We sell radio-controlled model aircraft and their spares online, and we want our own micro servo for the small ones.
Stripped gears, broken arms and pulled leads cause most returns on the servos we buy in now.

1. Volume is 200,000 a year. Aim for a factory cost of 2 US dollars or less, lead included.
2. It drops into the trays of aircraft already sold: a slot of 26.5 x 12 mm, with two 2 mm screws 31.5 mm apart on its centre line. The bay leaves 13.5 mm below the tray's top face, and the hatch 12.5 mm above it, arm and screw included.
3. Mass is 10 g at most, with lead and plug.
4. Torque at 4.8 V is 0.08 N m stalled and 0.027 N m held steadily, which is 0.33 kg on a lever of about 8 mm.
5. Speed is 500 degrees a second unloaded at 4.8 V, or 60 degrees in 0.12 s. Travel is 90 degrees each way from neutral.
6. It runs on 4.8 to 6 V from the receiver and draws 0.5 A at most. Commands are pulses of 1 to 2 ms every 20 ms. The plug is the three-way JR pattern, for 0.64 mm pins at 2.54 mm, and plugging it in backwards must do no harm.
7. The arm takes pushrod wire of 0.8 to 1 mm and offers at least two lever lengths between 4 and 9 mm. An owner must be able to change it with one small screwdriver, since we would rather post an arm than take back a servo.
8. A control surface jammed for a minute must neither burn out the servo nor strip it.
9. With the power off, the arm may rock by 2 degrees at most.
10. It works outdoors at 0 to 45 °C, among dust and grass. It need not survive immersion.
11. It survives a 1 m drop in its retail bag, and a 10 N tug on the lead.

The designer's answer:

**A motor in a 12 mm slot**

The tray settles the width. A 12 mm slot allows a body 11.5 wide, and walls of 1.1 leave 9.3 inside. A round 10 mm motor does not go in, but a 10 mm can with flats 8 apart does. I stand it upright at one end of a 26 mm body and put the output at the other. Laid along the case, with its flats to the sides, the motor would be 10 high, no lower than the 9.8 it measures upright over both bearings, and it would need a crown gear.

The bay and hatch give 26 mm of height in all. A stock motor is 12 long over its bearings. With the same gears above, it would make the servo 26.7 high, so I order a short can. At 200,000 a year a motor maker will wind one. Mine is 24.5 high to the top of the arm. The tabs' underside lies 12.9 above the bottom, which puts 12.9 below the tray's face and 11.6 above it.

**How much gearing**

The motor gives 0.8 mN m stalled and 18,500 rpm free. The required speed is 83 rpm, so the ratio can be 222 at most. At 87 percent a mesh over five meshes, 0.08 N m needs at least 0.08 / (0.0008 x 0.87^5) = 201. I choose 9:31, 10:40, 11:31, 9:21 and 8:18, which make 204.

Four stages would save a gear. If I keep the two slow, strong pairs, the other two must give 5.8 each, even with one mesh fewer to lose torque in. Nine teeth of module 0.2 would then drive 52, a wheel 10.4 across, and I have 9.3. So it is five.

The gears fold back and forth between two axes. The second and fourth turn on a 1 mm steel pin, 5.2 from the output. The third idles on the sensor's shaft, on the output axis itself. The first has its own 0.8 mm pin and stands upside down, wheel on top, so that the first two gears can sink into wells in the motor deck.

**Teeth that live with a stall**

At stall the fourth gear carries 0.8 x 90.6 x 0.87^4 = 42 mN m. At its pinion's 1.6 mm radius that is 29 N along the tooth's normal. Going back, the other meshes carry 14, 6.7, 2.6 and 1 N. I let modules and face widths grow with the force, from 0.2 and 0.55 at the second mesh to 0.4 and 3.2 at the last. Force over face and module then stays between 22 and 26 MPa in these four. With a form factor near 0.5 the teeth see about 50 MPa. I estimate up to 66 at the peak in their fillets. Acetal yields near 70 when cool but near 55 at 45 °C, so the five gears behind the motor's pinion are of unfilled PEEK, which yields near 85 at that heat. PEEK is also stiffer, so its teeth share the load less. The peak can rise by a quarter, to 83, before they yield.

Metal gears would end the worry about stripping. But the PEEK gears weigh 0.5 g, and in brass they would weigh about 3.6 g, which takes the servo to nearly 12 g. They would also spend much of the 2 dollars. Plastic it is, moulded, with a nylon pinion on the motor, since unlike plastics wear each other less.

What protects the teeth is the current. The winding is 12 ohm, so 4.8 V drives 0.4 A at stall. At 6 V it would take 0.5 A and load every tooth a quarter more. The motor bridge therefore limits the current to 0.4 A at any supply. After two seconds of stall the controller cuts the drive to a third, and the winding's heat falls from 1.9 W to about 0.2 W, or 0.33 at 6 V.

The long pin bends between its seat and the roof. The last mesh puts about 40 N mm on it, some 400 MPa in a 1 mm pin, so it is a hardened dowel.

**The output and its sensor**

A ball bearing would use money that the price does not have. The output gear's 4.7 mm journal runs straight in the roof, where a raised ring makes the bore 1.7 long, 1.5 of it past the lead-in. A pushrod on the inner hole pulls 0.08 / 0.0048 = 17 N. With the tooth load added, the bore carries about 50 N, or 7 MPa, which polycarbonate bears.

The potentiometer sits under the deck, on the output axis, and its shaft presses into the gear on two flats. The loop thus measures the arm and not the train, so under power it corrects for play in the gears. The same shaft steadies the output's lower end. With pushrod and tooth loads opposed, it sees about 23 N x 3.35 mm / 0.27 mm³ = 285 MPa, so I ask for drawn stainless steel and not brass. Its wiper floats 0.3 each way, more than the gears do, so a push on the arm ends on the deck's pedestal and not in the sensor.

A lug on the gear meets two abutments in the cover at 95 degrees. The controller stops at 90.

The arm is a white nylon cross with holes at 4.8 and 8.3. It pushes onto a 20-tooth spline, and one cross-recess screw holds it.

**Three shells and a lead**

Gears go in from above, and motor, sensor and board from below. So there is a middle case with the deck, a gear cover with the tabs, and a bottom cover. With two shells the deck would be a loose third part anyway. All three are polycarbonate, which is tough enough for drops. Nylon would swell with damp and move the gear centres. At this volume they are injection moulded. Every moulding opens along the output axis without slides, which keeps the tools cheap, and the lead leaves through a notch across the lower seam for the same reason. Crush ribs grip the motor, sensor and pins, so that no pocket has to be exact all round. Two uprights on the deck run in grooves of the gear cover, 0.02 clear each way, and hold the pins' upper sockets in line.

The board is 0.8 mm glass-epoxy, 13.2 x 9.1, trapped between ribs and the bottom cover's lips. The lead's three 1.15 mm cores pass under a bead that leaves 0.9, so a tug meets the case before the solder. Plus is the middle core, which makes a reversed plug harmless.

**Putting it together**

The potentiometer clips in from below. Pinion, motor, board and lead are joined and tested as a unit, which follows from below, and the sensor's legs are soldered. The pins are pressed in from above, and the gears drop onto them and the sensor's shaft. The output gear is pressed on while a pin, passed through the board, backs the shaft. The two covers go on, and four 1 x 10 screws run from the bottom cover up into the gear cover. Label and arm come last. The screws let the case be opened again, but the output gear is a press fit and the motor is soldered, so only the arm is an owner's job.

**Check against the brief**

1. Cost: not costed. Moulded gears, plain bearings, slide-free tools and self-threading screws serve it. PEEK is much dearer than acetal, and the price of the five gears has still to be found.
2. Fit: met in height, with 12.9 below the face and 11.6 above, and in width, at 11.5. In length the body is 26, but the fillets under the tabs reach 26.4 in the 26.5 slot. The screw holes, 31.5 apart, leave 2 mm screws 0.1 as well. Moulding scatter can use up either, so both are to be tested on first parts, and eased in the tool if tight.
3. Mass: met by estimate. The servo is about 7.5 g, and lead and plug add about 1.3 g.
4. Torque: 0.081 N m stalled on paper, and a third of it, 0.027, held steadily. Both margins are thin and rest on 87 percent a mesh. PEEK's friction has still to be found, and at 86 percent the stall torque would be 0.077, so it is to be tested. At 45 °C it is missed: copper resists a tenth more, which leaves 0.074 and 0.025 at 4.8 V. That needs a winding of 11 ohm with the same torque per ampere.
5. Speed: 0.11 s for 60 degrees, worked from the bare motor's free speed. Friction in the gears will take some of that margin, so it is to be tested. Travel: met, at 90 degrees each way with stops at 95.
6. Supply and plug: met on paper, at 0.45 A. Pulse commands: to be tested, since the firmware has still to be proven on the board.
7. Arm: met for the levers, 4.8 and 8.3, for the single screw and for the wire. The holes are 1.1, since holes of 1 would leave 1 mm wire no clearance, and these leave it 0.1. Wire of 0.8 sits looser, with 0.3, and that fit is to be tested. At stall the arm's root sees 9.6 N x 5.1 mm / 2 mm³ = 24 MPa, and damp nylon yields near 35 at 45 °C.
8. Jam: not yet shown. A steady stall puts up to 66 MPa in the fillets, and at 45 °C PEEK yields near 85, where acetal would yield near 55. The jam itself is to be tested, above all at 45 °C, since stiffer teeth may raise that peak and PEEK's wear has still to be found. The shock of stopping the rotor, some 9 mJ at full speed, must be worked out first. In the minute the winding makes up to 23 J, nearly 60 °C in the 0.9 g rotor if none escapes, and the motor maker must confirm that it bears this. There is no clutch, and a hand forcing the arm can strip the teeth. The buyer must say whether the arm should slip.
9. Play: missed. I estimate 4 degrees with the power off. That is with every size in mid-band. At the ends of the bands the last mesh alone has 0.09 between its teeth, 0.07 in the fourth gear's bore and 0.15 at the output, and 0.31 / 3.6 mm is 5 degrees. Closer bores and gear centres would strain the price, so I ask the buyer: may the arm rock by 4 degrees, and by more than 5 in the loosest servos, or may the servo cost more than 2 dollars?
10. Dust: to be tested. Lips overlap along the long sides, but there is no seal at the output, and it needs one if grit gets in. Cold: to be tested at 0 °C, where grease stiffens.
11. Drop and tug: to be tested.

Two more weak spots remain. The long pin has only about 0.5 mm of full bearing in the low roof, at some 40 MPa, under a skin of 0.25. The roof's creep at 45 °C must be worked out, and a boss on it, with a longer pin, could lengthen the bearing. And with bores and centres at the ends of their bands, I estimate that the contact ratio of the worst mesh can dip just below 1, which would run rough and calls for closer centres or longer teeth.

**Untried teeth and a loose arm**

PEEK's friction, wear and price hold up the release, and so do the motor's winding and the buyer's answers on play and on a slipping arm. The model that follows doesn't have the closer bores and gear centres that 2 degrees would take, nor the 11 ohm winding.

design.py (build123d, millimetres) builds the pieces and their assembly, and ends with product, the parts list, where each made piece names the folder of its shop programs. Its other words: bodies: what moves as one, the first standing still; joins: how the copies of a body hold; joints: a tree, each at 0 in the pose drawn; stops: copies that meet at the end of a range; couples: gears, screws, belts and cables; cables: drawn only; order: each copy with the way it comes from, and how far; show: about six seconds of the product at work; stands: false if it is held, hung or bolted down; mounted: what a wall, door or bench holds; yearly: how many are made in a year; spec: the ratings, loads, sizes and flows of such a product; drives: what moves each axis; tools: tool points with their payload; tolerances: datums, sizes and fits that matter, by piece. Part 1 of 2:

FILE: design.py
"""Micro servo: a three-part moulded case, five spur stages, motor, potentiometer, board and horn."""

from collections import namedtuple
from math import acos, cos, degrees, hypot, pi, radians, sin, tan

from build123d import *


# ---- Fits. Bores and seats are formed on ground pins and inserts, corrected at the tool trial to hold their bands; the rest scatters by 0.1
BORE_BAND, SHAFT_BAND, JOURNAL_BAND = 0.03, 0.035, 0.04  # each way: on the pins, on the potentiometer's shaft and the motor's nose, on the output's journal
AXIS_ZONE = 0.1  # diameter of the zone for each pin's and the motor's axis, measured from the output's
FIT, RUN, SLIDE, TIGHT = 0.1, 0.04, 0.02, 0.02  # FIT a side; running, sliding and pressed fits on the diameter
END_FLOAT, SLACK = 0.05, 0.15  # END_FLOAT at each face in a stack of gears, SLACK over a part that is shut in or latched
CRUSH_R, BITE = 0.15, 0.05  # crush ribs take up the play of seats that must not shake; what they grip is also shut in
RIB_PLAY = 0.01  # the ribs round the motor's nose only guide, since polycarbonate cracks under lasting strain
ENTRY, FUNNEL_H = 0.3, 0.2  # lead-in of bores, pockets and guides; in short bearings it is only FUNNEL_H deep

# ---- Case. The three parts share one datum: the middle of the bottom face; the lead leaves toward -x.
CASE_L, CASE_W, CASE_R = 26, 11.5, 0.6
WALL, DRAFT, LEAD_IN = 1.05, 0.5, 0.2
SHUT_OFF = 3  # draft where steel shuts on steel
LOW_SEAM, HIGH_SEAM, ROOF_Z = 1.7, 6.7, 18.8
ROOF_T, EDGE_R, ROOT_R = 1.2, 0.35, 0.25
CEILING_Z = ROOF_Z - ROOF_T
SLOPE_X, SLOPE_END_Z, SLOPE_R = 7.3, 15.1, 3
TAB_SPAN, TAB_TOP, TAB_T, TAB_R = 36.5, 14.5, 1.6, 0.8
TAB_Z = TAB_TOP - TAB_T
MOUNT_PITCH, MOUNT_D = 31.5, 2.1  # clearance for 2 mm servo screws
EJECTOR_Y, EJECTOR_D, EJECTOR_DEPTH = 3.6, 2, 0.05
RING_D, RING_TOP = 6.7, 19.3
LABEL_X, LABEL_L, LABEL_W, LABEL_R, LABEL_T = 3.5, 4.6, 10, 0.6, 0.1
RECESS_L, RECESS_W, RECESS_DEPTH = 5.7, 10.3, 0.15
COVER_IN_L, COVER_IN_W = 23.8, 9.3  # inside the gear cover at its rim
SKIRT_IN_L, SKIRT_IN_W = CASE_L - 2 * WALL, CASE_W - 2 * WALL
SCREW_X, SCREW_Y = 11.4, 4.15
GUSSET = 2.6  # along each wall, across the inside corners
LEDGE_Z, RIM_Z, DECK_Z, MOTOR_DECK_Z = HIGH_SEAM - WALL, 7.3, 8, 10.75
RIM_END_X, DECK_END_X = 9.45, 3.5
MOTOR_DECK_X0, MOTOR_DECK_X1, MOTOR_DECK_R = 0.3, 9.8, 1.5
GUIDES_X, GUIDE_T, GUIDE_SPAN = (1.9, 5.7), 1.1, 10.2  # uprights of the motor deck; they run in grooves of the gear cover and locate it
ROOF_PAD_X, ROOF_PAD_L, ROOF_PAD_Y, ROOF_PAD_Z = -3.3, 1.8, 4, 16.6  # under the roof, on each side wall
LIP_L, LIP_T, LIP_TOP = 18.4, 0.5, 2.05
RIB_T, RIB_Y = 1.1, 4.15
BOARD_RIBS_X, FLOOR_RIB_X, FLOOR_RIB_Y = (-4, 0), 3.7, 3.2

# ---- Screws: thread-forming, low pan head, cross recess. Each grips about 2 diameters of plastic or more, whose spring-back locks it
Screw = namedtuple("Screw", "d length pitch head_d head_h pilot clear")
CASE_SCREW = Screw(1, 10, 0.35, 1.8, 0.5, 0.85, 1.2)
HORN_SCREW = Screw(2, 4.5, 0.6, 3.6, 0.9, 1.7, 2.2)
CASE_SEAT_D, CASE_SEAT_Z, PILOT_SPARE = 2, 0.65, 0.7

# ---- Gear train, from the motor to the output: 204 to 1, in greased PEEK behind a nylon pinion. Teeth, modules and levels
# The bridge holds the motor to 0.4 A at any supply, so a stall puts 1, 2.6, 6.7, 14 and 29 N on the teeth of the five stages.
# The fillets of the PEEK teeth then reach 60 to 66 MPa, or more if such stiff teeth share the load less; at 45 C they yield near 85. The nylon pinion's reach 23.
# The contact ratios are 1.22 to 1.35, and just over 1 once a stall has taken up the play and bent the pins.
Stage = namedtuple("Stage", "module pinion wheel centres heading shift pinion_d wheel_d")  # heading: from pinion to wheel; shift: the pinion's; d: over the tips
STAGES = [
    Stage(0.2, 9, 31, 4, 180, 0.4, 2.3, 6.5),
    Stage(0.2, 10, 40, 5, 180, 0.35, 2.5, 8.3),
    Stage(0.25, 11, 31, 5.2, 180, 0.1, 3.3, 8.05),
    Stage(0.35, 9, 21, 5.2, 0, 0.05, 3.9, 7.8),
    Stage(0.4, 8, 18, 5.2, 180, 0.15, 4.1, 7.8),
]
PRESSURE_ANGLE, BACKLASH, ROOT_GAP = 25, 0.04, 0.2  # gap and shift are in modules
OUTPUT_X = -7.5
LONG_PIN_X = OUTPUT_X + STAGES[4].centres
SHORT_PIN_X = LONG_PIN_X + STAGES[1].centres
MOTOR_X = SHORT_PIN_X + STAGES[0].centres
LONG_PIN_D, LONG_PIN_L, LONG_PIN_BAND, LONG_PIN_Z = 1, 10, 0.05, 8.4  # hardened dowel, bought to a close length since the roof's socket is shallow
SHORT_PIN_D, SHORT_PIN_L, SHORT_PIN_BAND = 0.8, 4, 0.25  # ISO 2338 dowel, with that standard's band on its length
PIN_BOSS_D, SOCKET_BOSS_D, BOSS_OFFSET = 3.3, 2.4, 0.25  # the cover's boss is set off its pin to clear the fourth gear
WHEEL_GAP = 0.15  # between wheels that overlap; the first two gears stand in wells of the motor deck
Gear = namedtuple("Gear", "stage z wheel_h pinion_h shaft_d")  # stage: the one that drives its wheel; z: its underside
POT_SHAFT_D, POT_FLATS, POT_FLATS_Z, POT_SHAFT_TOP = 1.4, 1, 16.5, 18.1
GEAR_1 = Gear(0, 10.55, 0.65, 1.05, SHORT_PIN_D)
GEAR_2 = Gear(1, 10.4, 0.7, 1.3, LONG_PIN_D)
GEAR_3 = Gear(2, GEAR_2.z + GEAR_2.wheel_h + WHEEL_GAP, 1.05, 2, POT_SHAFT_D)
GEAR_4 = Gear(3, GEAR_3.z + GEAR_3.wheel_h + WHEEL_GAP, 1.75, 3.35, LONG_PIN_D)
PINION_Z, PINION_H, PINION_CAP, PINION_HUB_D, PINION_HUB_H = 10.65, 2.3, 0.4, 2.8, 0.8
PEDESTAL_D, PEDESTAL_RIB_Z, PEDESTAL_CUT = 3.7, 9.8, 0.4

# ---- Output gear and horn
OUTPUT_Z = GEAR_4.z + GEAR_4.wheel_h + WHEEL_GAP
OUTPUT_FACE = CEILING_Z - END_FLOAT - OUTPUT_Z
KEY_Z, SOCKET_WEB = 16.8, 0.5  # the socket's flats begin above the shaft's shoulder, so that the shaft's end stops on the web
KEY_TIGHT = 0.05  # across the flats, so that the wiper follows the horn without play
GATE_R, GATE_WELL_D, GATE_WELL_H = 1.9, 1.2, 0.15  # the well keeps the gate's mark clear of the fourth gear
JOURNAL_D, JOURNAL_TOP, JOURNAL_RUN = 4.8, 19.4, 0.1  # the play comes off the journal, which the pressed shaft swells by 0.01
SPLINE_D, SPLINE_ROOT_D, SPLINE_TEETH, SPLINE_TOP = 4.4, 4, 20, 22.9
TRAVEL, LUG_HALF, LUG_R, STOP_R, STOP_ARC = 95, 12, 4.35, 4.05, 16  # the controller stays within 90
HORN_SPAN, ARM_W, ARM_T, HUB_D, HORN_Z, HORN_TOP = 19.4, 3.5, 1, 6.4, 19.6, 24.5
LINK_RADII, LINK_D = (4.8, 8.3), 1.1  # for 0.8 to 1 mm pushrod wire
HEAD_SEAT_D, HEAD_SEAT_Z, HORN_DRAFT, HORN_EDGE_R = 3.8, 23.6, 1, 0.2

# ---- Inside the bought motor and potentiometer
UNIT_RUN, UNIT_FLOAT = 0.03, 0.05

# ---- Motor, 10 across with flats 8 apart, and 9.8 long over both bearings: a short can to order, since the stock 12 leaves no room for the gears
MOTOR_D, MOTOR_FLATS, MOTOR_L, CAP_L, CAN_T = 10, 8, 8.8, 1.8, 0.4
NOSE_D, NOSE_L, TAIL_D, TAIL_L, MOTOR_SHAFT_D = 3.6, 1, 2, 0.5, 0.8
KNURL_D, KNURL_ROOT_D, KNURL_TEETH = 0.9, 0.72, 8
PINION_BORE = MOTOR_SHAFT_D - TIGHT
ARMATURE_D, ARMATURE_Z, ARMATURE_L, AIR_GAP, COMMUTATOR_D = 6.4, 2.4, 5.6, 0.2, 1.8
TAG_X, TAG_Y, TAG_L, TAG_W, TAG_T = -7, 2.4, 3.2, 0.8, 0.15  # they reach under the board and are soldered to it
MOTOR_Z, MOTOR_RIB_PITCH = WALL + SLACK - TAIL_L, 4
MOTOR_TOP = MOTOR_Z + MOTOR_L

# ---- Potentiometer, 5 kilohm
POT_W, POT_NOSE, POT_H = 7, 4.2, 2.4
POT_Z = DECK_Z - WALL - POT_H
POT_RIBS_X = (1.7, 3.7)  # from its axis
CLIP_W, CLIP_T, CLIP_SLIT, CLIP_ROOT, BARB, BARB_H = 1.6, 0.45, 0.4, 0.4, 0.35, 0.8
WIPER_D, WIPER_Z, WIPER_T = 4.6, 0.8, 0.8
WIPER_FLOAT = 0.3  # each way, on its spring fingers: more than the gears have, so a push on the horn goes through them to the pedestal
LEG_X, LEG_PITCH, LEG_D, LEG_TIP_Z, LEG_GRIP = -4.2, 2.4, 0.5, 1.7, 1

# ---- Board
BOARD_X0, BOARD_X1, BOARD_W, BOARD_T, BOARD_R = -11.7, 1.5, 9.1, 0.8, 0.5
BOARD_Z, BOARD_CORNER, LEG_HOLE_D = LIP_TOP + SLACK, 2.35, 0.8
LEAD_PAD_X, LEAD_PAD_PITCH, MOTOR_PAD_X = -10.2, 1.4, 0.2
ANVIL_HOLE_D = 1.2  # a pin backs the potentiometer's shaft through it while the output gear is pressed on

# ---- Lead and plug
WIRE_D, WIRE_PITCH = 1.15, 1.2
LEAD_Z, PINCH, BEAD_R = BOARD_Z - WIRE_D / 2, 0.25, 0.35
PLUG_L, PLUG_W, PLUG_T, PLUG_KEY, PLUG_PITCH = 14, 8, 2.7, 0.7, 2.54  # JR servo plug for 0.64 square pins
CONTACT_L, CONTACT_W, CONTACT_WALL, PLUG_FRONT, PIN_ENTRY = 11, 1.6, 0.45, 1, 0.9
LATCH_X, LATCH_L, LATCH_W = 7, 3, 1.2
PLUG_AT = (-59, -5.6, PLUG_T / 2)
LEAD_START = [(-18, 0.6, 1.9, 167), (-24, 2, 2.2, 169), (-33.5, 3.3, 2, 172)]  # x, y, z and heading of the red core
LEAD_LOOP = [(-46, 6, 165), (-76, 15, 180), (-91, 2, 270), (-78, -10, 360)]  # on the floor

UP = (Align.CENTER, Align.CENTER, Align.MIN)
DOWN = (Align.CENTER, Align.CENTER, Align.MAX)
SCREWS_AT = [(i * SCREW_X, j * SCREW_Y) for i in (-1, 1) for j in (-1, 1)]


# ---------------------------------------------------------------- outlines
def polar(r, angle):
    return r * cos(radians(angle)), r * sin(radians(angle))


def involute(angle):
    return tan(angle) - angle


def flank_foot(base_r, root_r, gap_half):
    """The radius at which one full round through the root meets both flanks of a gap without a corner; the base circle at the least."""
    angles = (radians(k / 20) for k in range(1200))
    angle = next(a for a in angles if base_r * (1 / cos(a) - involute(a) - gap_half) >= root_r)
    return base_r * hypot(1, max(angle - gap_half, 0))


def teeth_outline(stage, teeth, shift, tip_d, mate_d, first, z):
    """Involute teeth with round roots at level z; the first tooth points at the angle first."""
    alpha, pitch_r, gap = radians(PRESSURE_ANGLE), stage.module * teeth / 2, ROOT_GAP * stage.module
    base_r, tip_r, root_r = pitch_r * cos(alpha), tip_d / 2, stage.centres - mate_d / 2 - gap
    thickness = stage.module * (pi / 2 + 2 * shift * tan(alpha)) - BACKLASH / 2
    base_half = thickness / (2 * pitch_r) + involute(alpha)
    foot_r = flank_foot(base_r, root_r, pi / teeth - base_half)
    radii = [foot_r + (tip_r - foot_r) * k for k in (0, 0.4, 1)]
    half = [degrees(base_half - involute(acos(base_r / r))) for r in radii]
    step = 360 / teeth
    with BuildSketch(Plane.XY.offset(z)) as outline:
        with BuildLine():
            for k in range(teeth):
                at = first + k * step
                rising = [polar(r, at - h) for r, h in zip(radii, half)]
                falling = [polar(r, at + h) for r, h in zip(radii, half)]
                ThreePointArc(*rising)
                ThreePointArc(rising[-1], polar(tip_r, at), falling[-1])
                ThreePointArc(*falling)
                ThreePointArc(falling[0], polar(root_r, at + step / 2), polar(foot_r, at + step - half[0]))
        make_face()
    return outline.sketch


def pinion_outline(stage, z):
    """A tooth lies on the line of centres."""
    return teeth_outline(stage, stage.pinion, stage.shift, stage.pinion_d, stage.wheel_d, stage.heading, z)


def wheel_outline(stage, z):
    """A gap lies on the line of centres; the wheel's shift makes up the centre distance."""
    alpha, teeth = radians(PRESSURE_ANGLE), stage.pinion + stage.wheel
    working = acos(stage.module * teeth * cos(alpha) / (2 * stage.centres))
    shift = (involute(working) - involute(alpha)) * teeth / (2 * tan(alpha)) - stage.shift
    return teeth_outline(stage, stage.wheel, shift, stage.wheel_d, stage.pinion_d, stage.heading + 180 + 180 / stage.wheel, z)


def serrated_outline(tip_d, root_d, teeth, z):
    tooth = [(root_d / 2, -0.4), (tip_d / 2, -0.1), (tip_d / 2, 0.1), (root_d / 2, 0.4)]
    with BuildSketch(Plane.XY.offset(z)) as outline:
        Polygon(*[polar(r, (k + part) * 360 / teeth) for k in range(teeth) for r, part in tooth], align=None)
    return outline.sketch


def spline_outline(play, z):
    return serrated_outline(SPLINE_D + play, SPLINE_ROOT_D + play, SPLINE_TEETH, z)


def ribbed_outline(d, bite, ribs, z, x=0):
    """A seat for the diameter d, centred by pointed ribs; their tips yield long before the polycarbonate round them would crack."""
    with BuildSketch(Plane.XY.offset(z).shift_origin((x, 0, z))) as outline:
        Circle((d + RUN) / 2)
        with PolarLocations(d / 2 - bite + CRUSH_R, ribs):
            RegularPolygon(CRUSH_R, 6, mode=Mode.SUBTRACT)
    return outline.sketch


def flatted_outline(d, flats, z, x=0):
    with BuildSketch(Plane.XY.offset(z)) as outline:
        with Locations((x, 0)):
            Circle(d / 2)
            Rectangle(2 * d, flats, mode=Mode.INTERSECT)
    return outline.sketch


def sector_outline(inner_r, outer_r, start, end, z, x=0):
    with BuildSketch(Plane.XY.offset(z).shift_origin((x, 0, z))) as outline:
        with BuildLine():
            inner = CenterArc((0, 0), inner_r, start, end - start)
            outer = CenterArc((0, 0), outer_r, start, end - start)
            Line(inner @ 0, outer @ 0)
            Line(inner @ 1, outer @ 1)
        make_face()
    return outline.sketch


def case_outline(z):
    with BuildSketch(Plane.XY.offset(z)) as outline:
        RectangleRounded(CASE_L, CASE_W, CASE_R)
    return outline.sketch


def inner_outline(length, width, z):
    """The inside of a case part, with a gusset across each corner for the screws."""
    with BuildSketch(Plane.XY.offset(z)) as outline:
        Rectangle(length, width)
        chamfer(outline.vertices(), GUSSET)
    return outline.sketch


def roof_outline(inset):
    """The case from the side: flat roof, rounded knee and slope."""
    fall = (ROOF_Z - SLOPE_END_Z) / (CASE_L / 2 - SLOPE_X)
    with BuildSketch(Plane.XZ) as outline:
        Polygon((-CASE_L, -ROOF_Z), (CASE_L, -ROOF_Z), (CASE_L, ROOF_Z - fall * (CASE_L - SLOPE_X)), (SLOPE_X, ROOF_Z), (-CASE_L, ROOF_Z), align=None)
        fillet(outline.vertices().sort_by_distance((SLOPE_X, ROOF_Z, 0))[0], SLOPE_R)
        if inset:
            offset(amount=-inset, kind=Kind.INTERSECTION)
    return outline.sketch


def pot_outline(gap, z, x=0):
    with BuildSketch(Plane.XY.offset(z)) as outline:
        with Locations((x, 0)):
            Circle(POT_W / 2 + gap)
            Rectangle(POT_NOSE + gap, POT_W + 2 * gap, align=(Align.MIN, Align.CENTER))
    return outline.sketch


def funnel(bore_d, x, z, way, width=ENTRY):
    """The lead-in of a bore whose mouth lies at z and which runs up (way 1) or down (way -1) from there."""
    with BuildPart() as cone:
        with Locations(Plane((x, 0, z), z_dir=(0, 0, way))):
            Cone(bore_d / 2 + width, bore_d / 2, FUNNEL_H, align=UP)
    return cone.part


def guides(play, top):
    """The two uprights across the motor deck or, with play, their grooves in the gear cover."""
    with BuildPart() as uprights:
        with BuildSketch(Plane.XY.offset(HIGH_SEAM)):
            with Locations(*[(x, 0) for x in GUIDES_X]):
                Rectangle(GUIDE_T + play, GUIDE_SPAN + play)
        extrude(amount=top - HIGH_SEAM, taper=DRAFT)
        if not play:
            chamfer(uprights.edges().group_by(Axis.Z)[-1], ENTRY)
    return uprights.part


def lead_notch():
    """The way out for the three wires, cut across the lower seam; a bead in its roof squeezes them by a fifth, as strain relief."""
    with BuildPart() as notch:
        with BuildSketch(Plane.YZ.offset(-CASE_L / 2 - WALL)):
            with Locations((0, LEAD_Z)):
                RectangleRounded(3 * WIRE_PITCH, WIRE_D, LEAD_IN)
        extrude(amount=2.5 * WALL)
        with Locations((WALL / 2 - CASE_L / 2, 0, LEAD_Z + WIRE_D / 2 + BEAD_R - PINCH)):
            Cylinder(BEAD_R, CASE_W, rotation=(90, 0, 0), mode=Mode.SUBTRACT)
    return notch.part


# ---------------------------------------------------------------- case
def roof_rim(body):
    """The edges where roof and slope meet the walls."""
    walls = [edge for face in body.faces() if abs(face.normal_at().Z) < 0.5 for edge in face.edges()]
    return [edge for face in body.faces() if face.normal_at().Z > 0.5 for edge in face.edges() if edge in walls]


def gear_cover_room():
    with BuildPart() as room:
        extrude(inner_outline(COVER_IN_L, COVER_IN_W, HIGH_SEAM), ROOF_Z - HIGH_SEAM, taper=DRAFT)
        extrude(roof_outline(ROOF_T), CASE_W, both=True, mode=Mode.INTERSECT)
        fillet(roof_rim(room.part), ROOT_R)
        # Relief in the end wall where the output gear's lug passes
        with BuildSketch(Plane.XY.offset(CEILING_Z - END_FLOAT)):
            with Locations((OUTPUT_X, 0)):
                Circle(LUG_R + FIT)
        extrude(amount=HIGH_SEAM + END_FLOAT - CEILING_Z, taper=-DRAFT)
        add(guides(RUN, MOTOR_DECK_Z + SLACK))
    return room.part


def make_gear_cover():
    boss_z = GEAR_1.z + GEAR_1.pinion_h + GEAR_1.wheel_h + END_FLOAT
    stop_angle = 180 - TRAVEL - LUG_HALF
    with BuildPart() as cover:
        # Body, drafted both ways from the underside of the tabs
        extrude(case_outline(TAB_Z), ROOF_Z - TAB_Z + WALL, taper=DRAFT)
        extrude(roof_outline(0), CASE_W, both=True, mode=Mode.INTERSECT)
        fillet(roof_rim(cover.part), EDGE_R)
        extrude(case_outline(TAB_Z), HIGH_SEAM - TAB_Z, taper=DRAFT)
        # Tabs
        with BuildPart() as tabs:
            with BuildSketch(Plane.XY.offset(TAB_Z)):
                RectangleRounded(TAB_SPAN, CASE_W, TAB_R)
            extrude(amount=TAB_T, taper=DRAFT)
            fillet(tabs.edges().group_by(Axis.Z)[-1], EDGE_R)
        # Fillets at their roots, since polycarbonate cracks from a sharp corner
        with BuildSketch(Plane.XZ) as roots:
            with Locations((0, TAB_Z + TAB_T / 2)):
                Rectangle(CASE_L - FIT, TAB_T + 2 * EDGE_R)
                Rectangle(CASE_L + 2 * EDGE_R, TAB_T)
            fillet(roots.vertices().sort_by_distance((0, TAB_Z + TAB_T / 2, 0))[:4], ROOT_R)
        extrude(amount=CASE_W / 2 - CASE_R - LEAD_IN, both=True)
        with Locations(Plane.XY.offset(TAB_Z)):
            with GridLocations(MOUNT_PITCH, 0, 2, 1):
                Cylinder(MOUNT_D / 2, TAB_T, align=UP, mode=Mode.SUBTRACT)
            with GridLocations(MOUNT_PITCH, 2 * EJECTOR_Y, 2, 2):
                Cylinder(EJECTOR_D / 2, EJECTOR_DEPTH, align=UP, mode=Mode.SUBTRACT)
        # Ring round the output, and the label's recess
        with BuildSketch(Plane.XY.offset(ROOF_Z)):
            with Locations((OUTPUT_X, 0)):
                Circle(RING_D / 2)
        extrude(amount=RING_TOP - ROOF_Z, taper=SHUT_OFF)
        fillet(cover.edges().group_by(Axis.Z)[-1], LEAD_IN)
        with BuildSketch(Plane.XY.offset(ROOF_Z)):
            with Locations((LABEL_X, 0)):
                RectangleRounded(RECESS_L, RECESS_W, LEAD_IN)
        extrude(amount=-RECESS_DEPTH, mode=Mode.SUBTRACT)
        add(gear_cover_room(), mode=Mode.SUBTRACT)
        # Abutments for the output gear's lug
        with BuildPart():
            for start in (stop_angle - STOP_ARC, -stop_angle):
                extrude(sector_outline(STOP_R, CASE_W / 2 - WALL / 2, start, start + STOP_ARC, OUTPUT_Z, OUTPUT_X), CEILING_Z - OUTPUT_Z, dir=(0, 0, 1))
        # Pads that stiffen the roof beside the long pin
        with Locations(*[(ROOF_PAD_X, side * (ROOF_PAD_Y + WALL / 2), ROOF_PAD_Z) for side in (-1, 1)]):
            Box(ROOF_PAD_L, WALL, CEILING_Z - ROOF_PAD_Z, align=UP)
        # Boss over the first gear, and sliding sockets for both pins
        with BuildSketch(Plane.XY.offset(boss_z)):
            with Locations((SHORT_PIN_X + BOSS_OFFSET, 0)):
                Circle(SOCKET_BOSS_D / 2)
        extrude(amount=CEILING_Z - boss_z, taper=-DRAFT)
        for x, d, mouth, end in ((SHORT_PIN_X, SHORT_PIN_D, boss_z, MOTOR_TOP + SHORT_PIN_L + SHORT_PIN_BAND + END_FLOAT), (LONG_PIN_X, LONG_PIN_D, CEILING_Z, LONG_PIN_Z + LONG_PIN_L + SLACK)):
            with Locations((x, 0, mouth)):
                Cylinder((d + SLIDE) / 2, end - mouth, align=UP, mode=Mode.SUBTRACT)
            add(funnel(d + SLIDE, x, mouth, 1), mode=Mode.SUBTRACT)
        # Output bearing, and pilots for the case screws
        with Locations((OUTPUT_X, 0, CEILING_Z)):
            Cylinder(JOURNAL_D / 2, RING_TOP - CEILING_Z, align=UP, mode=Mode.SUBTRACT)
        add(funnel(JOURNAL_D, OUTPUT_X, CEILING_Z, 1), mode=Mode.SUBTRACT)
        with Locations(*[(x, y, HIGH_SEAM) for x, y in SCREWS_AT]):
            Cylinder(CASE_SCREW.pilot / 2, CASE_SEAT_Z + CASE_SCREW.length + PILOT_SPARE - HIGH_SEAM, align=UP, mode=Mode.SUBTRACT)
            Cone(CASE_SCREW.clear / 2, CASE_SCREW.pilot / 2, CASE_SCREW.pitch, align=UP, mode=Mode.SUBTRACT)
    return cover.part


def middle_case_body():
    """Low deck, rim, raised motor deck, guides and skirt, before they are hollowed. The rim's long sides and the guides fit the gear cover closely."""
    with BuildPart() as body:
        for top, end_x in ((DECK_Z, DECK_END_X), (RIM_Z, RIM_END_X)):
            with BuildPart() as step:
                extrude(inner_outline(COVER_IN_L - 2 * FIT, COVER_IN_W - RUN, HIGH_SEAM), top - HIGH_SEAM, taper=DRAFT)
                chamfer(step.edges().group_by(Axis.Z)[-1], ENTRY)
                split(bisect_by=Plane((end_x, 0, HIGH_SEAM), z_dir=(cos(radians(SHUT_OFF)), 0, sin(radians(SHUT_OFF)))), keep=Keep.BOTTOM)
        # Narrower than the motor's flats, which show on both sides
        with BuildSketch(Plane.XY.offset(RIM_Z)):
            with Locations(((MOTOR_DECK_X0 + MOTOR_DECK_X1) / 2, 0)):
                RectangleRounded(MOTOR_DECK_X1 - MOTOR_DECK_X0, MOTOR_FLATS - 2 * FIT, MOTOR_DECK_R)
        extrude(amount=MOTOR_DECK_Z - RIM_Z, taper=SHUT_OFF)
        add(guides(0, MOTOR_DECK_Z))
        extrude(case_outline(LOW_SEAM), HIGH_SEAM - LOW_SEAM, taper=DRAFT)
    return body.part


def middle_case_room():
    """The skirt's inside, with pockets for potentiometer and motor and a relief between them."""
    relief_x0, relief_x1 = OUTPUT_X + POT_NOSE + FIT + WALL, MOTOR_X - MOTOR_D / 2 - FIT - WALL
    with BuildPart() as room:
        extrude(inner_outline(SKIRT_IN_L, SKIRT_IN_W, LOW_SEAM), LEDGE_Z - LOW_SEAM, taper=DRAFT)
        fillet(room.edges().group_by(Axis.Z)[-1], ROOT_R)
        extrude(pot_outline(FIT, LEDGE_Z, OUTPUT_X), POT_Z + POT_H - LEDGE_Z, taper=DRAFT)
        extrude(flatted_outline(MOTOR_D + 2 * FIT, MOTOR_FLATS + 2 * FIT, LEDGE_Z, MOTOR_X), MOTOR_TOP - LEDGE_Z, taper=DRAFT)
        # Lead-ins of both pockets
        with BuildPart():
            flare = FIT + ENTRY + ROOT_R
            extrude(pot_outline(flare, LEDGE_Z - ROOT_R, OUTPUT_X), ROOT_R + ENTRY + FIT, taper=45)
            extrude(flatted_outline(MOTOR_D + 2 * flare, MOTOR_FLATS + 2 * flare, LEDGE_Z - ROOT_R, MOTOR_X), ROOT_R + ENTRY + FIT, taper=45)
            extrude(inner_outline(SKIRT_IN_L, SKIRT_IN_W, LOW_SEAM), HIGH_SEAM - LOW_SEAM, taper=DRAFT, mode=Mode.INTERSECT)
        with BuildSketch(Plane.XY.offset(LEDGE_Z)):
            with Locations(((relief_x0 + relief_x1) / 2, 0)):
                RectangleRounded(relief_x1 - relief_x0, POT_W, CASE_R)
        extrude(amount=DECK_Z - WALL - LEDGE_Z, taper=DRAFT)
    return room.part


def make_middle_case():
    seat_1, seat_2, seat_3 = (gear.z - END_FLOAT for gear in (GEAR_1, GEAR_2, GEAR_3))
    well_z = GEAR_2.z - WHEEL_GAP
    with BuildPart() as case:
        add(middle_case_body())
        # Wells for the second gear's wheel and the first gear's pinion
        for x, tip_d, floor in ((LONG_PIN_X, STAGES[1].wheel_d, well_z), (SHORT_PIN_X, STAGES[1].pinion_d, seat_1)):
            with Locations((x, 0, floor)):
                Cylinder(tip_d / 2 + WHEEL_GAP, MOTOR_DECK_Z - floor, align=UP, mode=Mode.SUBTRACT)
        # Pedestals for the long pin and the potentiometer shaft, tied by ribs
        with BuildSketch(Plane.XY.offset(DECK_Z)):
            with Locations((LONG_PIN_X, 0)):
                Circle(PIN_BOSS_D / 2)
        extrude(amount=seat_2 - DECK_Z, taper=DRAFT)
        with BuildSketch(Plane.XY.offset(DECK_Z)):
            with Locations((OUTPUT_X, 0)):
                Circle(PEDESTAL_D / 2)
        extrude(amount=seat_3 - DECK_Z, taper=DRAFT)
        with Locations((OUTPUT_X + PEDESTAL_CUT, 0, well_z)):  # the second gear's wheel passes here
            Box(PEDESTAL_D / 2, PEDESTAL_D, seat_3 - well_z, align=(Align.MIN, Align.CENTER, Align.MIN), mode=Mode.SUBTRACT)
        for x, length, turn in ((LONG_PIN_X, 2 * RIB_Y, 90), ((OUTPUT_X + SHORT_PIN_X) / 2, SHORT_PIN_X - OUTPUT_X, 0)):
            with BuildSketch(Plane.XY.offset(DECK_Z)):
                with Locations((x, 0)):
                    SlotOverall(length, RIB_T, rotation=turn)
            extrude(amount=PEDESTAL_RIB_Z - DECK_Z, taper=DRAFT)
        add(middle_case_room(), mode=Mode.SUBTRACT)
        # Ribs that hold the board down
        with BuildSketch(Plane.XY.offset(BOARD_Z + BOARD_T)):
            with Locations(*[(x, side * (RIB_Y + WALL / 2)) for x in BOARD_RIBS_X for side in (-1, 1)]):
                Rectangle(RIB_T, WALL)
        extrude(amount=LEDGE_Z - BOARD_Z - BOARD_T, taper=-DRAFT)
        # Crush ribs that grip the potentiometer and the motor, each with a pointed start
        grips = [(OUTPUT_X + x, POT_W, POT_Z + POT_H) for x in POT_RIBS_X] + [(MOTOR_X + k * MOTOR_RIB_PITCH / 2, MOTOR_FLATS, RIM_Z) for k in (-1, 1)]
        for x, across, top in grips:
            with Locations((x, 0, LEDGE_Z + ENTRY + 2 * LEAD_IN)):
                with GridLocations(0, across + 2 * (CRUSH_R - BITE), 1, 2):
                    Cylinder(CRUSH_R, top - LEDGE_Z - ENTRY - 2 * LEAD_IN, align=UP)
                    Cone(BITE, CRUSH_R, 2 * LEAD_IN, align=DOWN)
        # Ribbed seats that grip both pins and centre the motor's nose; the short pin stands on the motor
        for x, d, mouth, floor, lead_in in ((SHORT_PIN_X, SHORT_PIN_D, seat_1, MOTOR_TOP, LEAD_IN), (LONG_PIN_X, LONG_PIN_D, seat_2, LONG_PIN_Z, ENTRY + FIT)):
            extrude(ribbed_outline(d, TIGHT / 2, 3, floor, x), mouth - floor, mode=Mode.SUBTRACT)
            add(funnel(d - FIT, x, mouth, -1, lead_in), mode=Mode.SUBTRACT)
        extrude(ribbed_outline(NOSE_D, -RIB_PLAY, 3, MOTOR_TOP, MOTOR_X), MOTOR_DECK_Z - MOTOR_TOP, mode=Mode.SUBTRACT)
        add(funnel(NOSE_D - FIT, MOTOR_X, MOTOR_TOP, 1), mode=Mode.SUBTRACT)
        # Bearing of the potentiometer's shaft, and windows for its clips
        with Locations(Plane((OUTPUT_X, 0, POT_Z + POT_H), z_dir=(0, 0, -1))):
            CounterSinkHole((POT_SHAFT_D + RUN) / 2, (POT_SHAFT_D + RUN) / 2 + ENTRY, seat_3 - POT_Z - POT_H, 90)
        window_w = CLIP_T + CLIP_SLIT + FIT
        with Locations((OUTPUT_X, 0, POT_Z + POT_H)):
            with GridLocations(0, POT_W + FIT - window_w, 1, 2):
                Box(CLIP_W + 2 * LEAD_IN, window_w, WALL, align=UP, mode=Mode.SUBTRACT)
        with Locations(*[(x, y, LOW_SEAM) for x, y in SCREWS_AT]):
            Cylinder(CASE_SCREW.clear / 2, HIGH_SEAM - LOW_SEAM, align=UP, mode=Mode.SUBTRACT)
        add(lead_notch(), mode=Mode.SUBTRACT)
    return case.part


def bottom_cover_room():
    with BuildPart() as room:
        extrude(inner_outline(SKIRT_IN_L, SKIRT_IN_W, LOW_SEAM), WALL - LOW_SEAM, taper=DRAFT)
        fillet(room.edges().group_by(Axis.Z)[0], ROOT_R)
        # Well for the motor's rear bearing
        with Locations((MOTOR_X, 0, WALL)):
            Cone(TAIL_D / 2 + FIT, TAIL_D / 2 + FIT + ENTRY, WALL - MOTOR_Z + FIT, align=DOWN)
    return room.part


def make_bottom_cover():
    lip_y = SKIRT_IN_W / 2 - FIT
    with BuildPart() as cover:
        extrude(case_outline(LOW_SEAM), -LOW_SEAM, taper=DRAFT)
        fillet(cover.edges().group_by(Axis.Z)[0], EDGE_R)
        add(bottom_cover_room(), mode=Mode.SUBTRACT)
        # Lips that locate it in the middle case and back the board; ribs that steady board and motor
        with BuildPart() as lips:
            with BuildSketch(Plane.XY.offset(WALL)):
                with GridLocations(0, 2 * lip_y - LIP_T, 1, 2):
                    Rectangle(LIP_L, LIP_T)
                with GridLocations(2 * FLOOR_RIB_X, lip_y + FLOOR_RIB_Y, 2, 2):
                    Rectangle(RIB_T, lip_y - FLOOR_RIB_Y)
            extrude(amount=LIP_TOP - WALL)
            chamfer(lips.edges().group_by(Axis.Z)[-1].filter_by(lambda e: abs(e.center().Y) > lip_y - LIP_T / 4), LEAD_IN / 2)
            with Locations((0, 0, WALL)):
                with GridLocations(0, 2 * lip_y, 1, 2):
                    Box(LIP_L, LIP_T, LOW_SEAM - WALL, align=UP)
            extrude(flatted_outline(MOTOR_D + 2 * LEAD_IN, MOTOR_FLATS + 2 * LEAD_IN, WALL, MOTOR_X), LIP_TOP, mode=Mode.SUBTRACT)
        with Locations(*[Plane((x, y, 0), z_dir=(0, 0, -1)) for x, y in SCREWS_AT]):
            CounterBoreHole(CASE_SCREW.clear / 2, CASE_SEAT_D / 2, CASE_SEAT_Z, LOW_SEAM)
        add(lead_notch(), mode=Mode.SUBTRACT)
    return cover.part


def make_label():
    with BuildPart() as label:
        with BuildSketch():
            RectangleRounded(LABEL_L, LABEL_W, LABEL_R)
        extrude(amount=LABEL_T)
    return label.part


# ---------------------------------------------------------------- gears and horn
def pinion_teeth(stage, z, height, way=1):
    """Teeth that rise (way 1) or hang (way -1) from z, their free ends chamfered to slide into mesh."""
    end_r = stage.pinion_d / 2 - stage.module
    with BuildPart() as teeth:
        extrude(pinion_outline(stage, z), height, dir=(0, 0, way))
        with Locations(Plane((0, 0, z), z_dir=(0, 0, way))):
            Cone(end_r + 2 * height, end_r, height, align=UP, mode=Mode.INTERSECT)
    return teeth.part


def compound_gear(gear, pinion_below=False):
    """A wheel and the next stage's pinion in one, with a running bore that is countersunk on the wheel's side."""
    height, bore_d = gear.wheel_h + gear.pinion_h, gear.shaft_d + RUN
    face_z, way = (height, -1) if pinion_below else (0, 1)
    with BuildPart() as part:
        extrude(wheel_outline(STAGES[gear.stage], face_z), gear.wheel_h, dir=(0, 0, way))
        add(pinion_teeth(STAGES[gear.stage + 1], face_z + way * gear.wheel_h, gear.pinion_h, way))
        with Locations(Plane((0, 0, face_z), z_dir=(0, 0, -way))):
            CounterSinkHole(bore_d / 2, bore_d / 2 + ENTRY, height, 90)
        if pinion_below:
            add(funnel(bore_d, 0, 0, 1, LEAD_IN), mode=Mode.SUBTRACT)
    return part.part


def make_first_gear():
    return compound_gear(GEAR_1, pinion_below=True)


def make_second_gear():
    return compound_gear(GEAR_2)


def make_third_gear():
    return compound_gear(GEAR_3)


def make_fourth_gear():
    return compound_gear(GEAR_4)


def make_motor_pinion():
    """The knurl bites only in the thick hub. The shaft's plain end is a light press under the teeth, and stops on the cap."""
    with BuildPart() as pinion:
        Cylinder(PINION_HUB_D / 2, PINION_HUB_H, align=UP)
        add(pinion_teeth(STAGES[0], PINION_HUB_H, PINION_H - PINION_HUB_H))
        Cylinder(PINION_BORE / 2, PINION_H - PINION_CAP, align=UP, mode=Mode.SUBTRACT)
        add(funnel(PINION_BORE, 0, 0, 1), mode=Mode.SUBTRACT)
    return pinion.part


def make_output_gear():
    journal_h, top = JOURNAL_TOP - OUTPUT_Z, SPLINE_TOP - OUTPUT_Z
    with BuildPart() as gear:
        # Spline, with a lead-in for the horn
        extrude(spline_outline(0, journal_h), top - journal_h, dir=(0, 0, 1))
        with Locations((0, 0, top)):
            Cone(SPLINE_ROOT_D / 2 - FIT + top, SPLINE_ROOT_D / 2 - FIT, top, align=DOWN, mode=Mode.INTERSECT)
        # Journal, teeth and stop lug
        Cylinder((JOURNAL_D - JOURNAL_RUN) / 2, journal_h, align=UP)
        chamfer(gear.edges().filter_by(GeomType.CIRCLE).filter_by(lambda e: e.radius > SPLINE_D / 2 and e.center().Z > 1), LEAD_IN / 2)
        extrude(wheel_outline(STAGES[4], 0), OUTPUT_FACE, dir=(0, 0, 1))
        extrude(sector_outline(JOURNAL_D / 2, LUG_R, 180 - LUG_HALF, 180 + LUG_HALF, 0), OUTPUT_FACE - FIT, dir=(0, 0, 1))
        # Blind socket that grips the potentiometer shaft all round, plain and then keyed
        Cylinder((POT_SHAFT_D - TIGHT) / 2, KEY_Z - OUTPUT_Z, align=UP, mode=Mode.SUBTRACT)
        extrude(flatted_outline(POT_SHAFT_D - TIGHT, POT_FLATS - KEY_TIGHT, KEY_Z - OUTPUT_Z), POT_SHAFT_TOP - KEY_Z, mode=Mode.SUBTRACT)
        add(funnel(POT_SHAFT_D - TIGHT, 0, 0, 1), mode=Mode.SUBTRACT)
        add(funnel(POT_FLATS - FIT, 0, KEY_Z - OUTPUT_Z, 1, LEAD_IN), mode=Mode.SUBTRACT)
        with Locations((GATE_R, 0)):
            Cylinder(GATE_WELL_D / 2, GATE_WELL_H, align=UP, mode=Mode.SUBTRACT)
        # Pilot for the horn screw
        with Locations((0, 0, top)):
            CounterSinkHole(HORN_SCREW.pilot / 2, HORN_SCREW.clear / 2, SPLINE_TOP - POT_SHAFT_TOP - SOCKET_WEB, 60)
    return gear.part


def make_horn():
    arm_z, top = HORN_TOP - ARM_T - HORN_Z, HORN_TOP - HORN_Z
    with BuildPart() as horn:
        with BuildSketch(Plane.XY.offset(arm_z)):
            Circle(HUB_D / 2)
            SlotOverall(HORN_SPAN, ARM_W)
            SlotOverall(HORN_SPAN, ARM_W, rotation=90)
        extrude(amount=ARM_T, taper=HORN_DRAFT)
        fillet(horn.edges().group_by(Axis.Z)[-1], HORN_EDGE_R)
        with BuildSketch(Plane.XY.offset(arm_z)):
            Circle(HUB_D / 2)
        extrude(amount=-arm_z, taper=DRAFT)
        with Locations((0, 0, arm_z)):
            for radius in LINK_RADII:
                with PolarLocations(radius, 4):
                    Cylinder(LINK_D / 2, ARM_T, align=UP, mode=Mode.SUBTRACT)
        # Spline socket with its lead-in: a push fit, so that the horn stays on before its screw is in
        extrude(spline_outline(-TIGHT, 0), SPLINE_TOP - HORN_Z, dir=(0, 0, 1), mode=Mode.SUBTRACT)
        Cone(SPLINE_D / 2 + LEAD_IN, SPLINE_ROOT_D / 2 - FIT, 2 * LEAD_IN, align=UP, mode=Mode.SUBTRACT)
        with Locations((0, 0, top)):
            CounterBoreHole(HORN_SCREW.clear / 2, HEAD_SEAT_D / 2, HORN_TOP - HEAD_SEAT_Z, top)
    return horn.part


# ---------------------------------------------------------------- board
def board_outline():
    with BuildSketch() as outline:
        with Locations(((BOARD_X0 + BOARD_X1) / 2, 0)):
            Rectangle(BOARD_X1 - BOARD_X0, BOARD_W)
        chamfer(outline.vertices().group_by(Axis.X)[0], BOARD_CORNER)
        fillet(outline.vertices().group_by(Axis.X)[-1], BOARD_R)
    return outline.sketch


def make_control_board():
    with BuildPart() as board:
        extrude(board_outline(), BOARD_T)
        with Locations((LEG_X, 0)):
            with GridLocations(0, LEG_PITCH, 1, 3):
                Hole(LEG_HOLE_D / 2)
        with Locations((OUTPUT_X, 0)):
            Hole(ANVIL_HOLE_D / 2)
    return board.part


# ---------------------------------------------------------------- bought parts
def tapping_screw(size):
    with BuildPart() as screw:
        Cylinder(size.head_d / 2, size.head_h, align=UP)
        fillet(screw.edges().group_by(Axis.Z)[-1], 0.45 * size.head_h)
        with BuildPart(mode=Mode.SUBTRACT):
            with BuildSketch(Plane.XY.offset(size.head_h)):
                Rectangle(0.6 * size.head_d, 0.13 * size.head_d)
                Rectangle(0.13 * size.head_d, 0.6 * size.head_d)
            extrude(amount=-0.85 * size.head_h)
            with Locations((0, 0, size.head_h)):
                Cone(0.1 * size.head_d, 0.28 * size.head_d, 0.85 * size.head_h, align=DOWN, mode=Mode.INTERSECT)
        Cylinder(size.d / 2, size.length, align=DOWN)
        chamfer(screw.edges().group_by(Axis.Z)[0], 0.2 * size.d)
    return screw.part


def make_case_screw():
    return tapping_screw(CASE_SCREW)


def make_horn_screw():
    return tapping_screw(HORN_SCREW)


def dowel(d, length):
    with BuildPart() as pin:
        Cylinder(d / 2, length, align=UP)
        chamfer(pin.edges().filter_by(GeomType.CIRCLE), d / 10)
    return pin.part


def make_long_pin():
    return dowel(LONG_PIN_D, LONG_PIN_L)


def make_short_pin():
    return dowel(SHORT_PIN_D, SHORT_PIN_L)


def make_motor_can():
    """The steel can with its magnets and front bearing; z = 0 is the back of the motor."""
    with BuildPart() as can:
        extrude(flatted_outline(MOTOR_D, MOTOR_FLATS, CAP_L), MOTOR_L - CAP_L)
        fillet(can.edges().group_by(Axis.Z)[-1], CAN_T)
        with Locations((0, 0, MOTOR_L)):
            Cylinder(NOSE_D / 2, NOSE_L, align=UP)
        chamfer(can.edges().group_by(Axis.Z)[-1], LEAD_IN)
        Cylinder(ARMATURE_D / 2 + AIR_GAP, MOTOR_L - CAN_T, align=UP, mode=Mode.SUBTRACT)
        Hole((MOTOR_SHAFT_D + UNIT_RUN) / 2)
    return can.part


def make_motor_brush_cap():
    with BuildPart() as cap:
        Cylinder(TAIL_D / 2, TAIL_L, align=UP)
        extrude(flatted_outline(MOTOR_D, MOTOR_FLATS, TAIL_L), CAP_L - TAIL_L)
        with Locations((0, 0, CAP_L)):
            CounterBoreHole((MOTOR_SHAFT_D + UNIT_RUN) / 2, ARMATURE_D / 2, CAP_L / 2, CAP_L - CAN_T)
        with Locations(*[(TAG_X, side * TAG_Y, BOARD_Z - TAG_T - MOTOR_Z) for side in (-1, 1)]):
            Box(TAG_L, TAG_W, TAG_T, align=(Align.MIN, Align.CENTER, Align.MIN), mode=Mode.SUBTRACT)
    return cap.part


def make_motor_tag():
    with BuildPart() as tag:
        Box(TAG_L, TAG_W, TAG_T, align=(Align.MIN, Align.CENTER, Align.MIN))
    return tag.part


def make_motor_rotor():
    """Three-pole armature, commutator and thrust collar, on a shaft with a straight knurl."""
    with BuildPart() as rotor:
        with BuildSketch(Plane.XY.offset(ARMATURE_Z)):
            Circle(ARMATURE_D / 2)
            with PolarLocations(ARMATURE_D / 2, 3):
                SlotOverall(ARMATURE_D / 2, 2 * CAN_T, mode=Mode.SUBTRACT)
        extrude(amount=ARMATURE_L)
        with Locations((0, 0, CAP_L / 2 + UNIT_FLOAT)):
            Cylinder(COMMUTATOR_D / 2, MOTOR_L - CAN_T - CAP_L / 2 - 2 * UNIT_FLOAT, align=UP)
        with Locations((0, 0, CAN_T + UNIT_FLOAT)):
            Cylinder(MOTOR_SHAFT_D / 2, PINION_Z - MOTOR_Z - CAN_T - UNIT_FLOAT, align=UP)
        extrude(serrated_outline(KNURL_D, KNURL_ROOT_D, KNURL_TEETH, PINION_Z - MOTOR_Z), PINION_HUB_H, dir=(0, 0, 1))
        with Locations((0, 0, PINION_Z - MOTOR_Z + PINION_HUB_H)):
            Cylinder(MOTOR_SHAFT_D / 2, PINION_H - PINION_HUB_H - PINION_CAP, align=UP)
        chamfer(rotor.edges().group_by(Axis.Z)[-1], MOTOR_SHAFT_D / 10)
    return rotor.part


def make_potentiometer():
    """The housing, with two clips that catch on the deck."""
    side_y, catch_z = POT_W / 2, POT_H + WALL + SLACK
    with BuildPart() as pot:
        extrude(pot_outline(0, 0), POT_H)
        with Locations((0, 0, CLIP_ROOT)):
            with GridLocations(0, POT_W, 1, 2):
                Box(CLIP_W + 2 * CLIP_SLIT, 2 * (CLIP_T + CLIP_SLIT), POT_H, align=UP, mode=Mode.SUBTRACT)
        with BuildSketch(Plane.YZ):
            Polygon((side_y - CLIP_T, 0), (side_y, 0), (side_y, catch_z), (side_y + BARB, catch_z), (side_y - CLIP_T / 4, catch_z + BARB_H), (side_y - CLIP_T, catch_z + BARB_H), align=None)
            mirror(about=Plane.YZ)
        extrude(amount=CLIP_W / 2, both=True)
        with Locations((0, 0, WIPER_Z - WIPER_FLOAT)):
            Cylinder(WIPER_D / 2 + FIT, WIPER_T + 2 * WIPER_FLOAT, align=UP, mode=Mode.SUBTRACT)
        Hole((POT_SHAFT_D + UNIT_RUN) / 2)
        with Locations((LEG_X - OUTPUT_X, 0)):
            with GridLocations(0, LEG_PITCH, 1, 3):
                Cylinder(LEG_D / 2, LEG_GRIP, align=UP, mode=Mode.SUBTRACT)
    return pot.part


def make_potentiometer_shaft():
    """The shaft with its wiper disc and two driving flats."""
    with BuildPart() as shaft:
        Cylinder(POT_SHAFT_D / 2, POT_SHAFT_TOP - POT_Z, align=UP)
        with Locations((0, 0, POT_FLATS_Z - POT_Z)):
            with GridLocations(0, POT_FLATS + POT_SHAFT_D, 1, 2):
                Box(POT_SHAFT_D, POT_SHAFT_D, POT_SHAFT_TOP - POT_FLATS_Z, align=UP, mode=Mode.SUBTRACT)
        chamfer(shaft.edges().group_by(Axis.Z)[-1], FIT)
        with Locations((0, 0, WIPER_Z)):
            Cylinder(WIPER_D / 2, WIPER_T, align=UP)
    return shaft.part


def make_potentiometer_leg():
    with BuildPart() as leg:
        Cylinder(LEG_D / 2, POT_Z + LEG_GRIP - LEG_TIP_Z, align=UP)
        chamfer(leg.edges().group_by(Axis.Z)[0], LEAD_IN)
    return leg.part


def make_plug():
    """The wires enter at x = 0; two chamfered edges key it in the receiver."""
    with BuildPart() as plug:
        Box(PLUG_L, PLUG_W, PLUG_T, align=(Align.MIN, Align.CENTER, Align.CENTER))
        chamfer(plug.edges().filter_by(Axis.X).group_by(Axis.Z)[0], PLUG_KEY)
        for side, depth in ((CONTACT_W, PLUG_L - PLUG_FRONT), (PIN_ENTRY, PLUG_L)):
            with BuildSketch(Plane.YZ):
                with GridLocations(PLUG_PITCH, 0, 3, 1):
                    Rectangle(side, side)
            extrude(amount=depth, mode=Mode.SUBTRACT)
        with Locations((LATCH_X, 0)):
            with GridLocations(0, PLUG_PITCH, 1, 3):
                Box(LATCH_L, LATCH_W, PLUG_T, align=UP, mode=Mode.SUBTRACT)
    return plug.part


def make_plug_contact():
    """A crimp socket, with a lance that catches in the plug's window."""
    start = PLUG_L - PLUG_FRONT - CONTACT_L
    with BuildPart() as contact:
        with BuildSketch(Plane.YZ.offset(start)):
            Rectangle(CONTACT_W, CONTACT_W)
        extrude(amount=CONTACT_L)
        with BuildSketch(Plane.YZ.offset(start + CONTACT_L)):
            Rectangle(CONTACT_W - 2 * CONTACT_WALL, CONTACT_W - 2 * CONTACT_WALL)
        extrude(amount=-CONTACT_L / 2, mode=Mode.SUBTRACT)
        with BuildSketch(Plane.XZ):
            with Locations((LATCH_X - LATCH_L / 2, CONTACT_W / 2)):
                Polygon((0, 0), (LATCH_L / 2, 0), (0, BARB), align=None)
        extrude(amount=LATCH_W / 3, both=True)
    return contact.part


# ---------------------------------------------------------------- wires
def lead_wire(place, finish):
    """One core of the lead, from its pad through the notch to its contact; place is -1, 0 or 1 across the ribbon."""
    course = [(-CASE_L / 2, 0, LEAD_Z, 180), *LEAD_START]
    course += [(x, y, WIRE_PITCH / 2, heading) for x, y, heading in LEAD_LOOP]
    through = [["case", [LEAD_PAD_X, place * LEAD_PAD_PITCH, LEAD_Z], [-1, 0, 0]]]
    for x, y, z, heading in course:
        dx, dy = polar(place * WIRE_PITCH, heading - 90)
        through.append(["case", [x + dx, y + dy, z], [*polar(1, heading), 0]])
    for x in (0, PLUG_L - PLUG_FRONT - CONTACT_L):
        through.append(["case", [PLUG_AT[0] + x, PLUG_AT[1] - place * PLUG_PITCH, PLUG_AT[2]], [1, 0, 0]])
    return {"d": WIRE_D, "finish": finish, "through": through}

if __name__ == "__main__":
    case_screw, motor_tag, leg, contact = make_case_screw(), make_motor_tag(), make_potentiometer_leg(), make_plug_contact()
    assembly = Compound(children=[
        Location() * make_middle_case(),  # Middle case-1
        Location() * make_gear_cover(),  # Gear cover-1
        Location() * make_bottom_cover(),  # Bottom cover-1
        *[Location((x, y, CASE_SEAT_Z), (180, 0, 0)) * case_screw for x, y in SCREWS_AT],  # Case screw
        Location((LABEL_X, 0, ROOF_Z - RECESS_DEPTH)) * make_label(),  # Label-1
        Location((MOTOR_X, 0, MOTOR_Z)) * make_motor_can(),  # Motor can-1
        Location((MOTOR_X, 0, MOTOR_Z)) * make_motor_brush_cap(),  # Motor brush cap-1
        *[Location((MOTOR_X + TAG_X, side * TAG_Y, BOARD_Z - TAG_T)) * motor_tag for side in (-1, 1)],  # Motor tag
        Location((MOTOR_X, 0, MOTOR_Z)) * make_motor_rotor(),  # Motor rotor-1
        Location((MOTOR_X, 0, PINION_Z)) * make_motor_pinion(),  # Motor pinion-1
        Location((SHORT_PIN_X, 0, MOTOR_TOP)) * make_short_pin(),  # Short pin-1
        Location((LONG_PIN_X, 0, LONG_PIN_Z)) * make_long_pin(),  # Long pin-1
        Location((SHORT_PIN_X, 0, GEAR_1.z)) * make_first_gear(),  # First gear-1
        Location((LONG_PIN_X, 0, GEAR_2.z)) * make_second_gear(),  # Second gear-1
        Location((OUTPUT_X, 0, GEAR_3.z)) * make_third_gear(),  # Third gear-1
        Location((LONG_PIN_X, 0, GEAR_4.z)) * make_fourth_gear(),  # Fourth gear-1
        Location((OUTPUT_X, 0, OUTPUT_Z)) * make_output_gear(),  # Output gear-1
        Location((OUTPUT_X, 0, HORN_Z)) * make_horn(),  # Horn-1
        Location((OUTPUT_X, 0, HEAD_SEAT_Z)) * make_horn_screw(),  # Horn screw-1
        Location((OUTPUT_X, 0, POT_Z)) * make_potentiometer(),  # Potentiometer-1
        Location((OUTPUT_X, 0, POT_Z)) * make_potentiometer_shaft(),  # Potentiometer shaft-1
        *[Location((LEG_X, k * LEG_PITCH, LEG_TIP_Z)) * leg for k in (-1, 0, 1)],  # Potentiometer leg
        Location((0, 0, BOARD_Z)) * make_control_board(),  # Control board-1
        Location(PLUG_AT) * make_plug(),  # Plug-1
        *[Location(Vector(PLUG_AT) + (0, k * PLUG_PITCH, 0)) * contact for k in (-1, 0, 1)],  # Plug contact
    ])


def tapping_thread(size):
    return [{"male": True, "d": size.d, "pitch": -size.pitch, "from": [0, 0, 0], "to": [0, 0, -size.length]}]


def hinge(name, x, z):
    return {"name": name, "type": "hinge", "on": "case", "moves": name, "at": [x, 0, z], "axis": [0, 0, 1]}


def mesh(stage, fast, slow, pinion, wheel):
    return {"follows": fast, "drive": slow, "ratio": -STAGES[stage].wheel / STAGES[stage].pinion, "between": [pinion, wheel]}


def band(x, z, d, half, offset=0):
    """The band on the size of an upright bore or journal."""
    return {"at": [x, 0, z], "d": d, "size": [offset - half, offset + half]}


def axis_band(*size):
    """The same for a bore of the case that sets a centre distance."""
    return {**band(*size), "position": AXIS_ZONE}


def gear_bore(gear, half):
    return {"features": [band(0, gear.wheel_h, gear.shaft_d + RUN, half)]}


def copies(name, count):
    return [f"{name}-{k + 1}" for k in range(count)]


BLUE = "clear #1488e0 plastic"
WHITE = "#f2f0e6 plastic"
BEIGE = "#c8b08a plastic"
MOTOR = "micro DC motor 10 x 8, short can, side tags, knurled 0.8 shaft, 4.8 V, 0.4 A and 0.8 mN m stalled, 18500 rpm, clockwise with plus on the right tag (seen on the shaft, the tags pointing up)"
POTENTIOMETER = "servo potentiometer 5 kohm, 220 degrees, clip-in, 1.4 drawn stainless shaft with two flats"
PLUG = "three-core lead, 28 AWG, with a JR plug: three crimp sockets at 2.54"
PEEK = "PEEK"  # unfilled, in its natural colour
ABOVE, BELOW = [0, 0, 1], [0, 0, -1]
STALL_NM = 0.08

product = {
    "name": "Micro RC servo",
    "yearly": 200000,
    "pieces": {
        "Gear cover": {"folder": "gear_cover", "material": "PC", "finish": BLUE},
        "Middle case": {"folder": "middle_case", "material": "PC", "finish": BLUE},
        "Bottom cover": {"folder": "bottom_cover", "material": "PC", "finish": BLUE},
        "Label": {"folder": "label", "material": "PET", "finish": "#c6beb8 plastic"},  # self-adhesive metallised film
        "Motor pinion": {"folder": "motor_pinion", "material": "PA6", "finish": WHITE},
        "First gear": {"folder": "first_gear", "material": PEEK, "finish": BEIGE},
        "Second gear": {"folder": "second_gear", "material": PEEK, "finish": BEIGE},
        "Third gear": {"folder": "third_gear", "material": PEEK, "finish": BEIGE},
        "Fourth gear": {"folder": "fourth_gear", "material": PEEK, "finish": BEIGE},
        "Output gear": {"folder": "output_gear", "material": PEEK, "finish": BEIGE},
        "Horn": {"folder": "horn", "material": "PA6", "finish": WHITE},
        "Control board": {"folder": "control_board", "material": "FR4", "finish": "green plastic"},
        "Long pin": {"bought": f"hardened and ground dowel pin {LONG_PIN_D} x {LONG_PIN_L}, length +-{LONG_PIN_BAND}, ends broken 0.1", "material": "bearing steel 100Cr6", "finish": "steel", "grams": 0.06},
        "Short pin": {"bought": f"ISO2338 {SHORT_PIN_D}x{SHORT_PIN_L}"},
        "Case screw": {"bought": "thread-forming screw 1 x 10, low pan head, cross recess", "material": "steel", "finish": "nickel", "grams": 0.07, "threads": tapping_thread(CASE_SCREW)},
        "Horn screw": {"bought": "thread-forming screw 2 x 4.5, low pan head, cross recess", "material": "steel", "finish": "blackened steel", "grams": 0.16, "threads": tapping_thread(HORN_SCREW)},
        "Motor can": {"bought": MOTOR, "material": "steel", "finish": "zinc steel", "grams": 1.5},
        "Motor brush cap": {"bought": MOTOR, "material": "PA6", "finish": "black plastic", "grams": 0.15},
        "Motor tag": {"bought": MOTOR, "material": "brass", "finish": "brass"},
        "Motor rotor": {"bought": MOTOR, "material": "steel", "finish": "steel", "grams": 0.9},
        "Potentiometer": {"bought": POTENTIOMETER, "material": "PA6", "finish": "#6fbf4a plastic", "grams": 0.15},
        "Potentiometer shaft": {"bought": POTENTIOMETER, "material": "stainless steel 303", "finish": "steel", "grams": 0.2},
        "Potentiometer leg": {"bought": POTENTIOMETER, "material": "brass", "finish": "tin", "grams": 0.007},
        "Plug": {"bought": PLUG, "material": "PA6", "finish": "black plastic", "grams": 0.22},
        "Plug contact": {"bought": PLUG, "material": "brass", "finish": "brass", "grams": 0.06},
    },
    "bodies": {
        "case": ["Middle case-1"],
        "output": ["Output gear-1", "Horn-1", "Horn screw-1", "Potentiometer shaft-1"],
        "fourth gear": ["Fourth gear-1"],
        "third gear": ["Third gear-1"],
        "second gear": ["Second gear-1"],
        "first gear": ["First gear-1"],
        "rotor": ["Motor rotor-1", "Motor pinion-1"],
    },
    "joins": [
        ["Motor pinion-1", "Motor rotor-1", "press"],  # on the knurl
        ["Potentiometer-1", "Middle case-1", "snap"],  # crush ribs keep it from turning
        ["Motor can-1", "Middle case-1", "press"],  # on crush ribs
        ["Long pin-1", "Middle case-1", "press"],  # on crush ribs
        ["Short pin-1", "Middle case-1", "press"],  # on crush ribs
        ["Output gear-1", "Potentiometer shaft-1", "press"],  # on its round and its flats, down to the socket's floor
        ["Horn-1", "Output gear-1", "press"],  # by hand, on the spline
        *[[terminal, "Control board-1", "solder"] for terminal in copies("Potentiometer leg", 3) + copies("Motor tag", 2)],
        ["Label-1", "Gear cover-1", "glue"],
    ],
    "joints": [
        {**hinge("output", OUTPUT_X, CEILING_Z), "range": [-TRAVEL, TRAVEL]},  # from stop to stop; the controller uses 90 each way
        hinge("fourth gear", LONG_PIN_X, GEAR_4.z),
        hinge("third gear", OUTPUT_X, GEAR_3.z),  # it idles on the potentiometer's shaft, which turns with the output
        hinge("second gear", LONG_PIN_X, GEAR_2.z),
        hinge("first gear", SHORT_PIN_X, GEAR_1.z),
        hinge("rotor", MOTOR_X, MOTOR_TOP),
    ],
    "stops": [{"joint": "output", "at": end, "between": ["Output gear-1", "Gear cover-1"]} for end in (-TRAVEL, TRAVEL)],
    "couples": [
        mesh(4, "fourth gear", "output", "Fourth gear-1", "Output gear-1"),
        mesh(3, "third gear", "fourth gear", "Third gear-1", "Fourth gear-1"),
        mesh(2, "second gear", "third gear", "Second gear-1", "Third gear-1"),
        mesh(1, "first gear", "second gear", "First gear-1", "Second gear-1"),
        mesh(0, "rotor", "first gear", "Motor pinion-1", "First gear-1"),
    ],
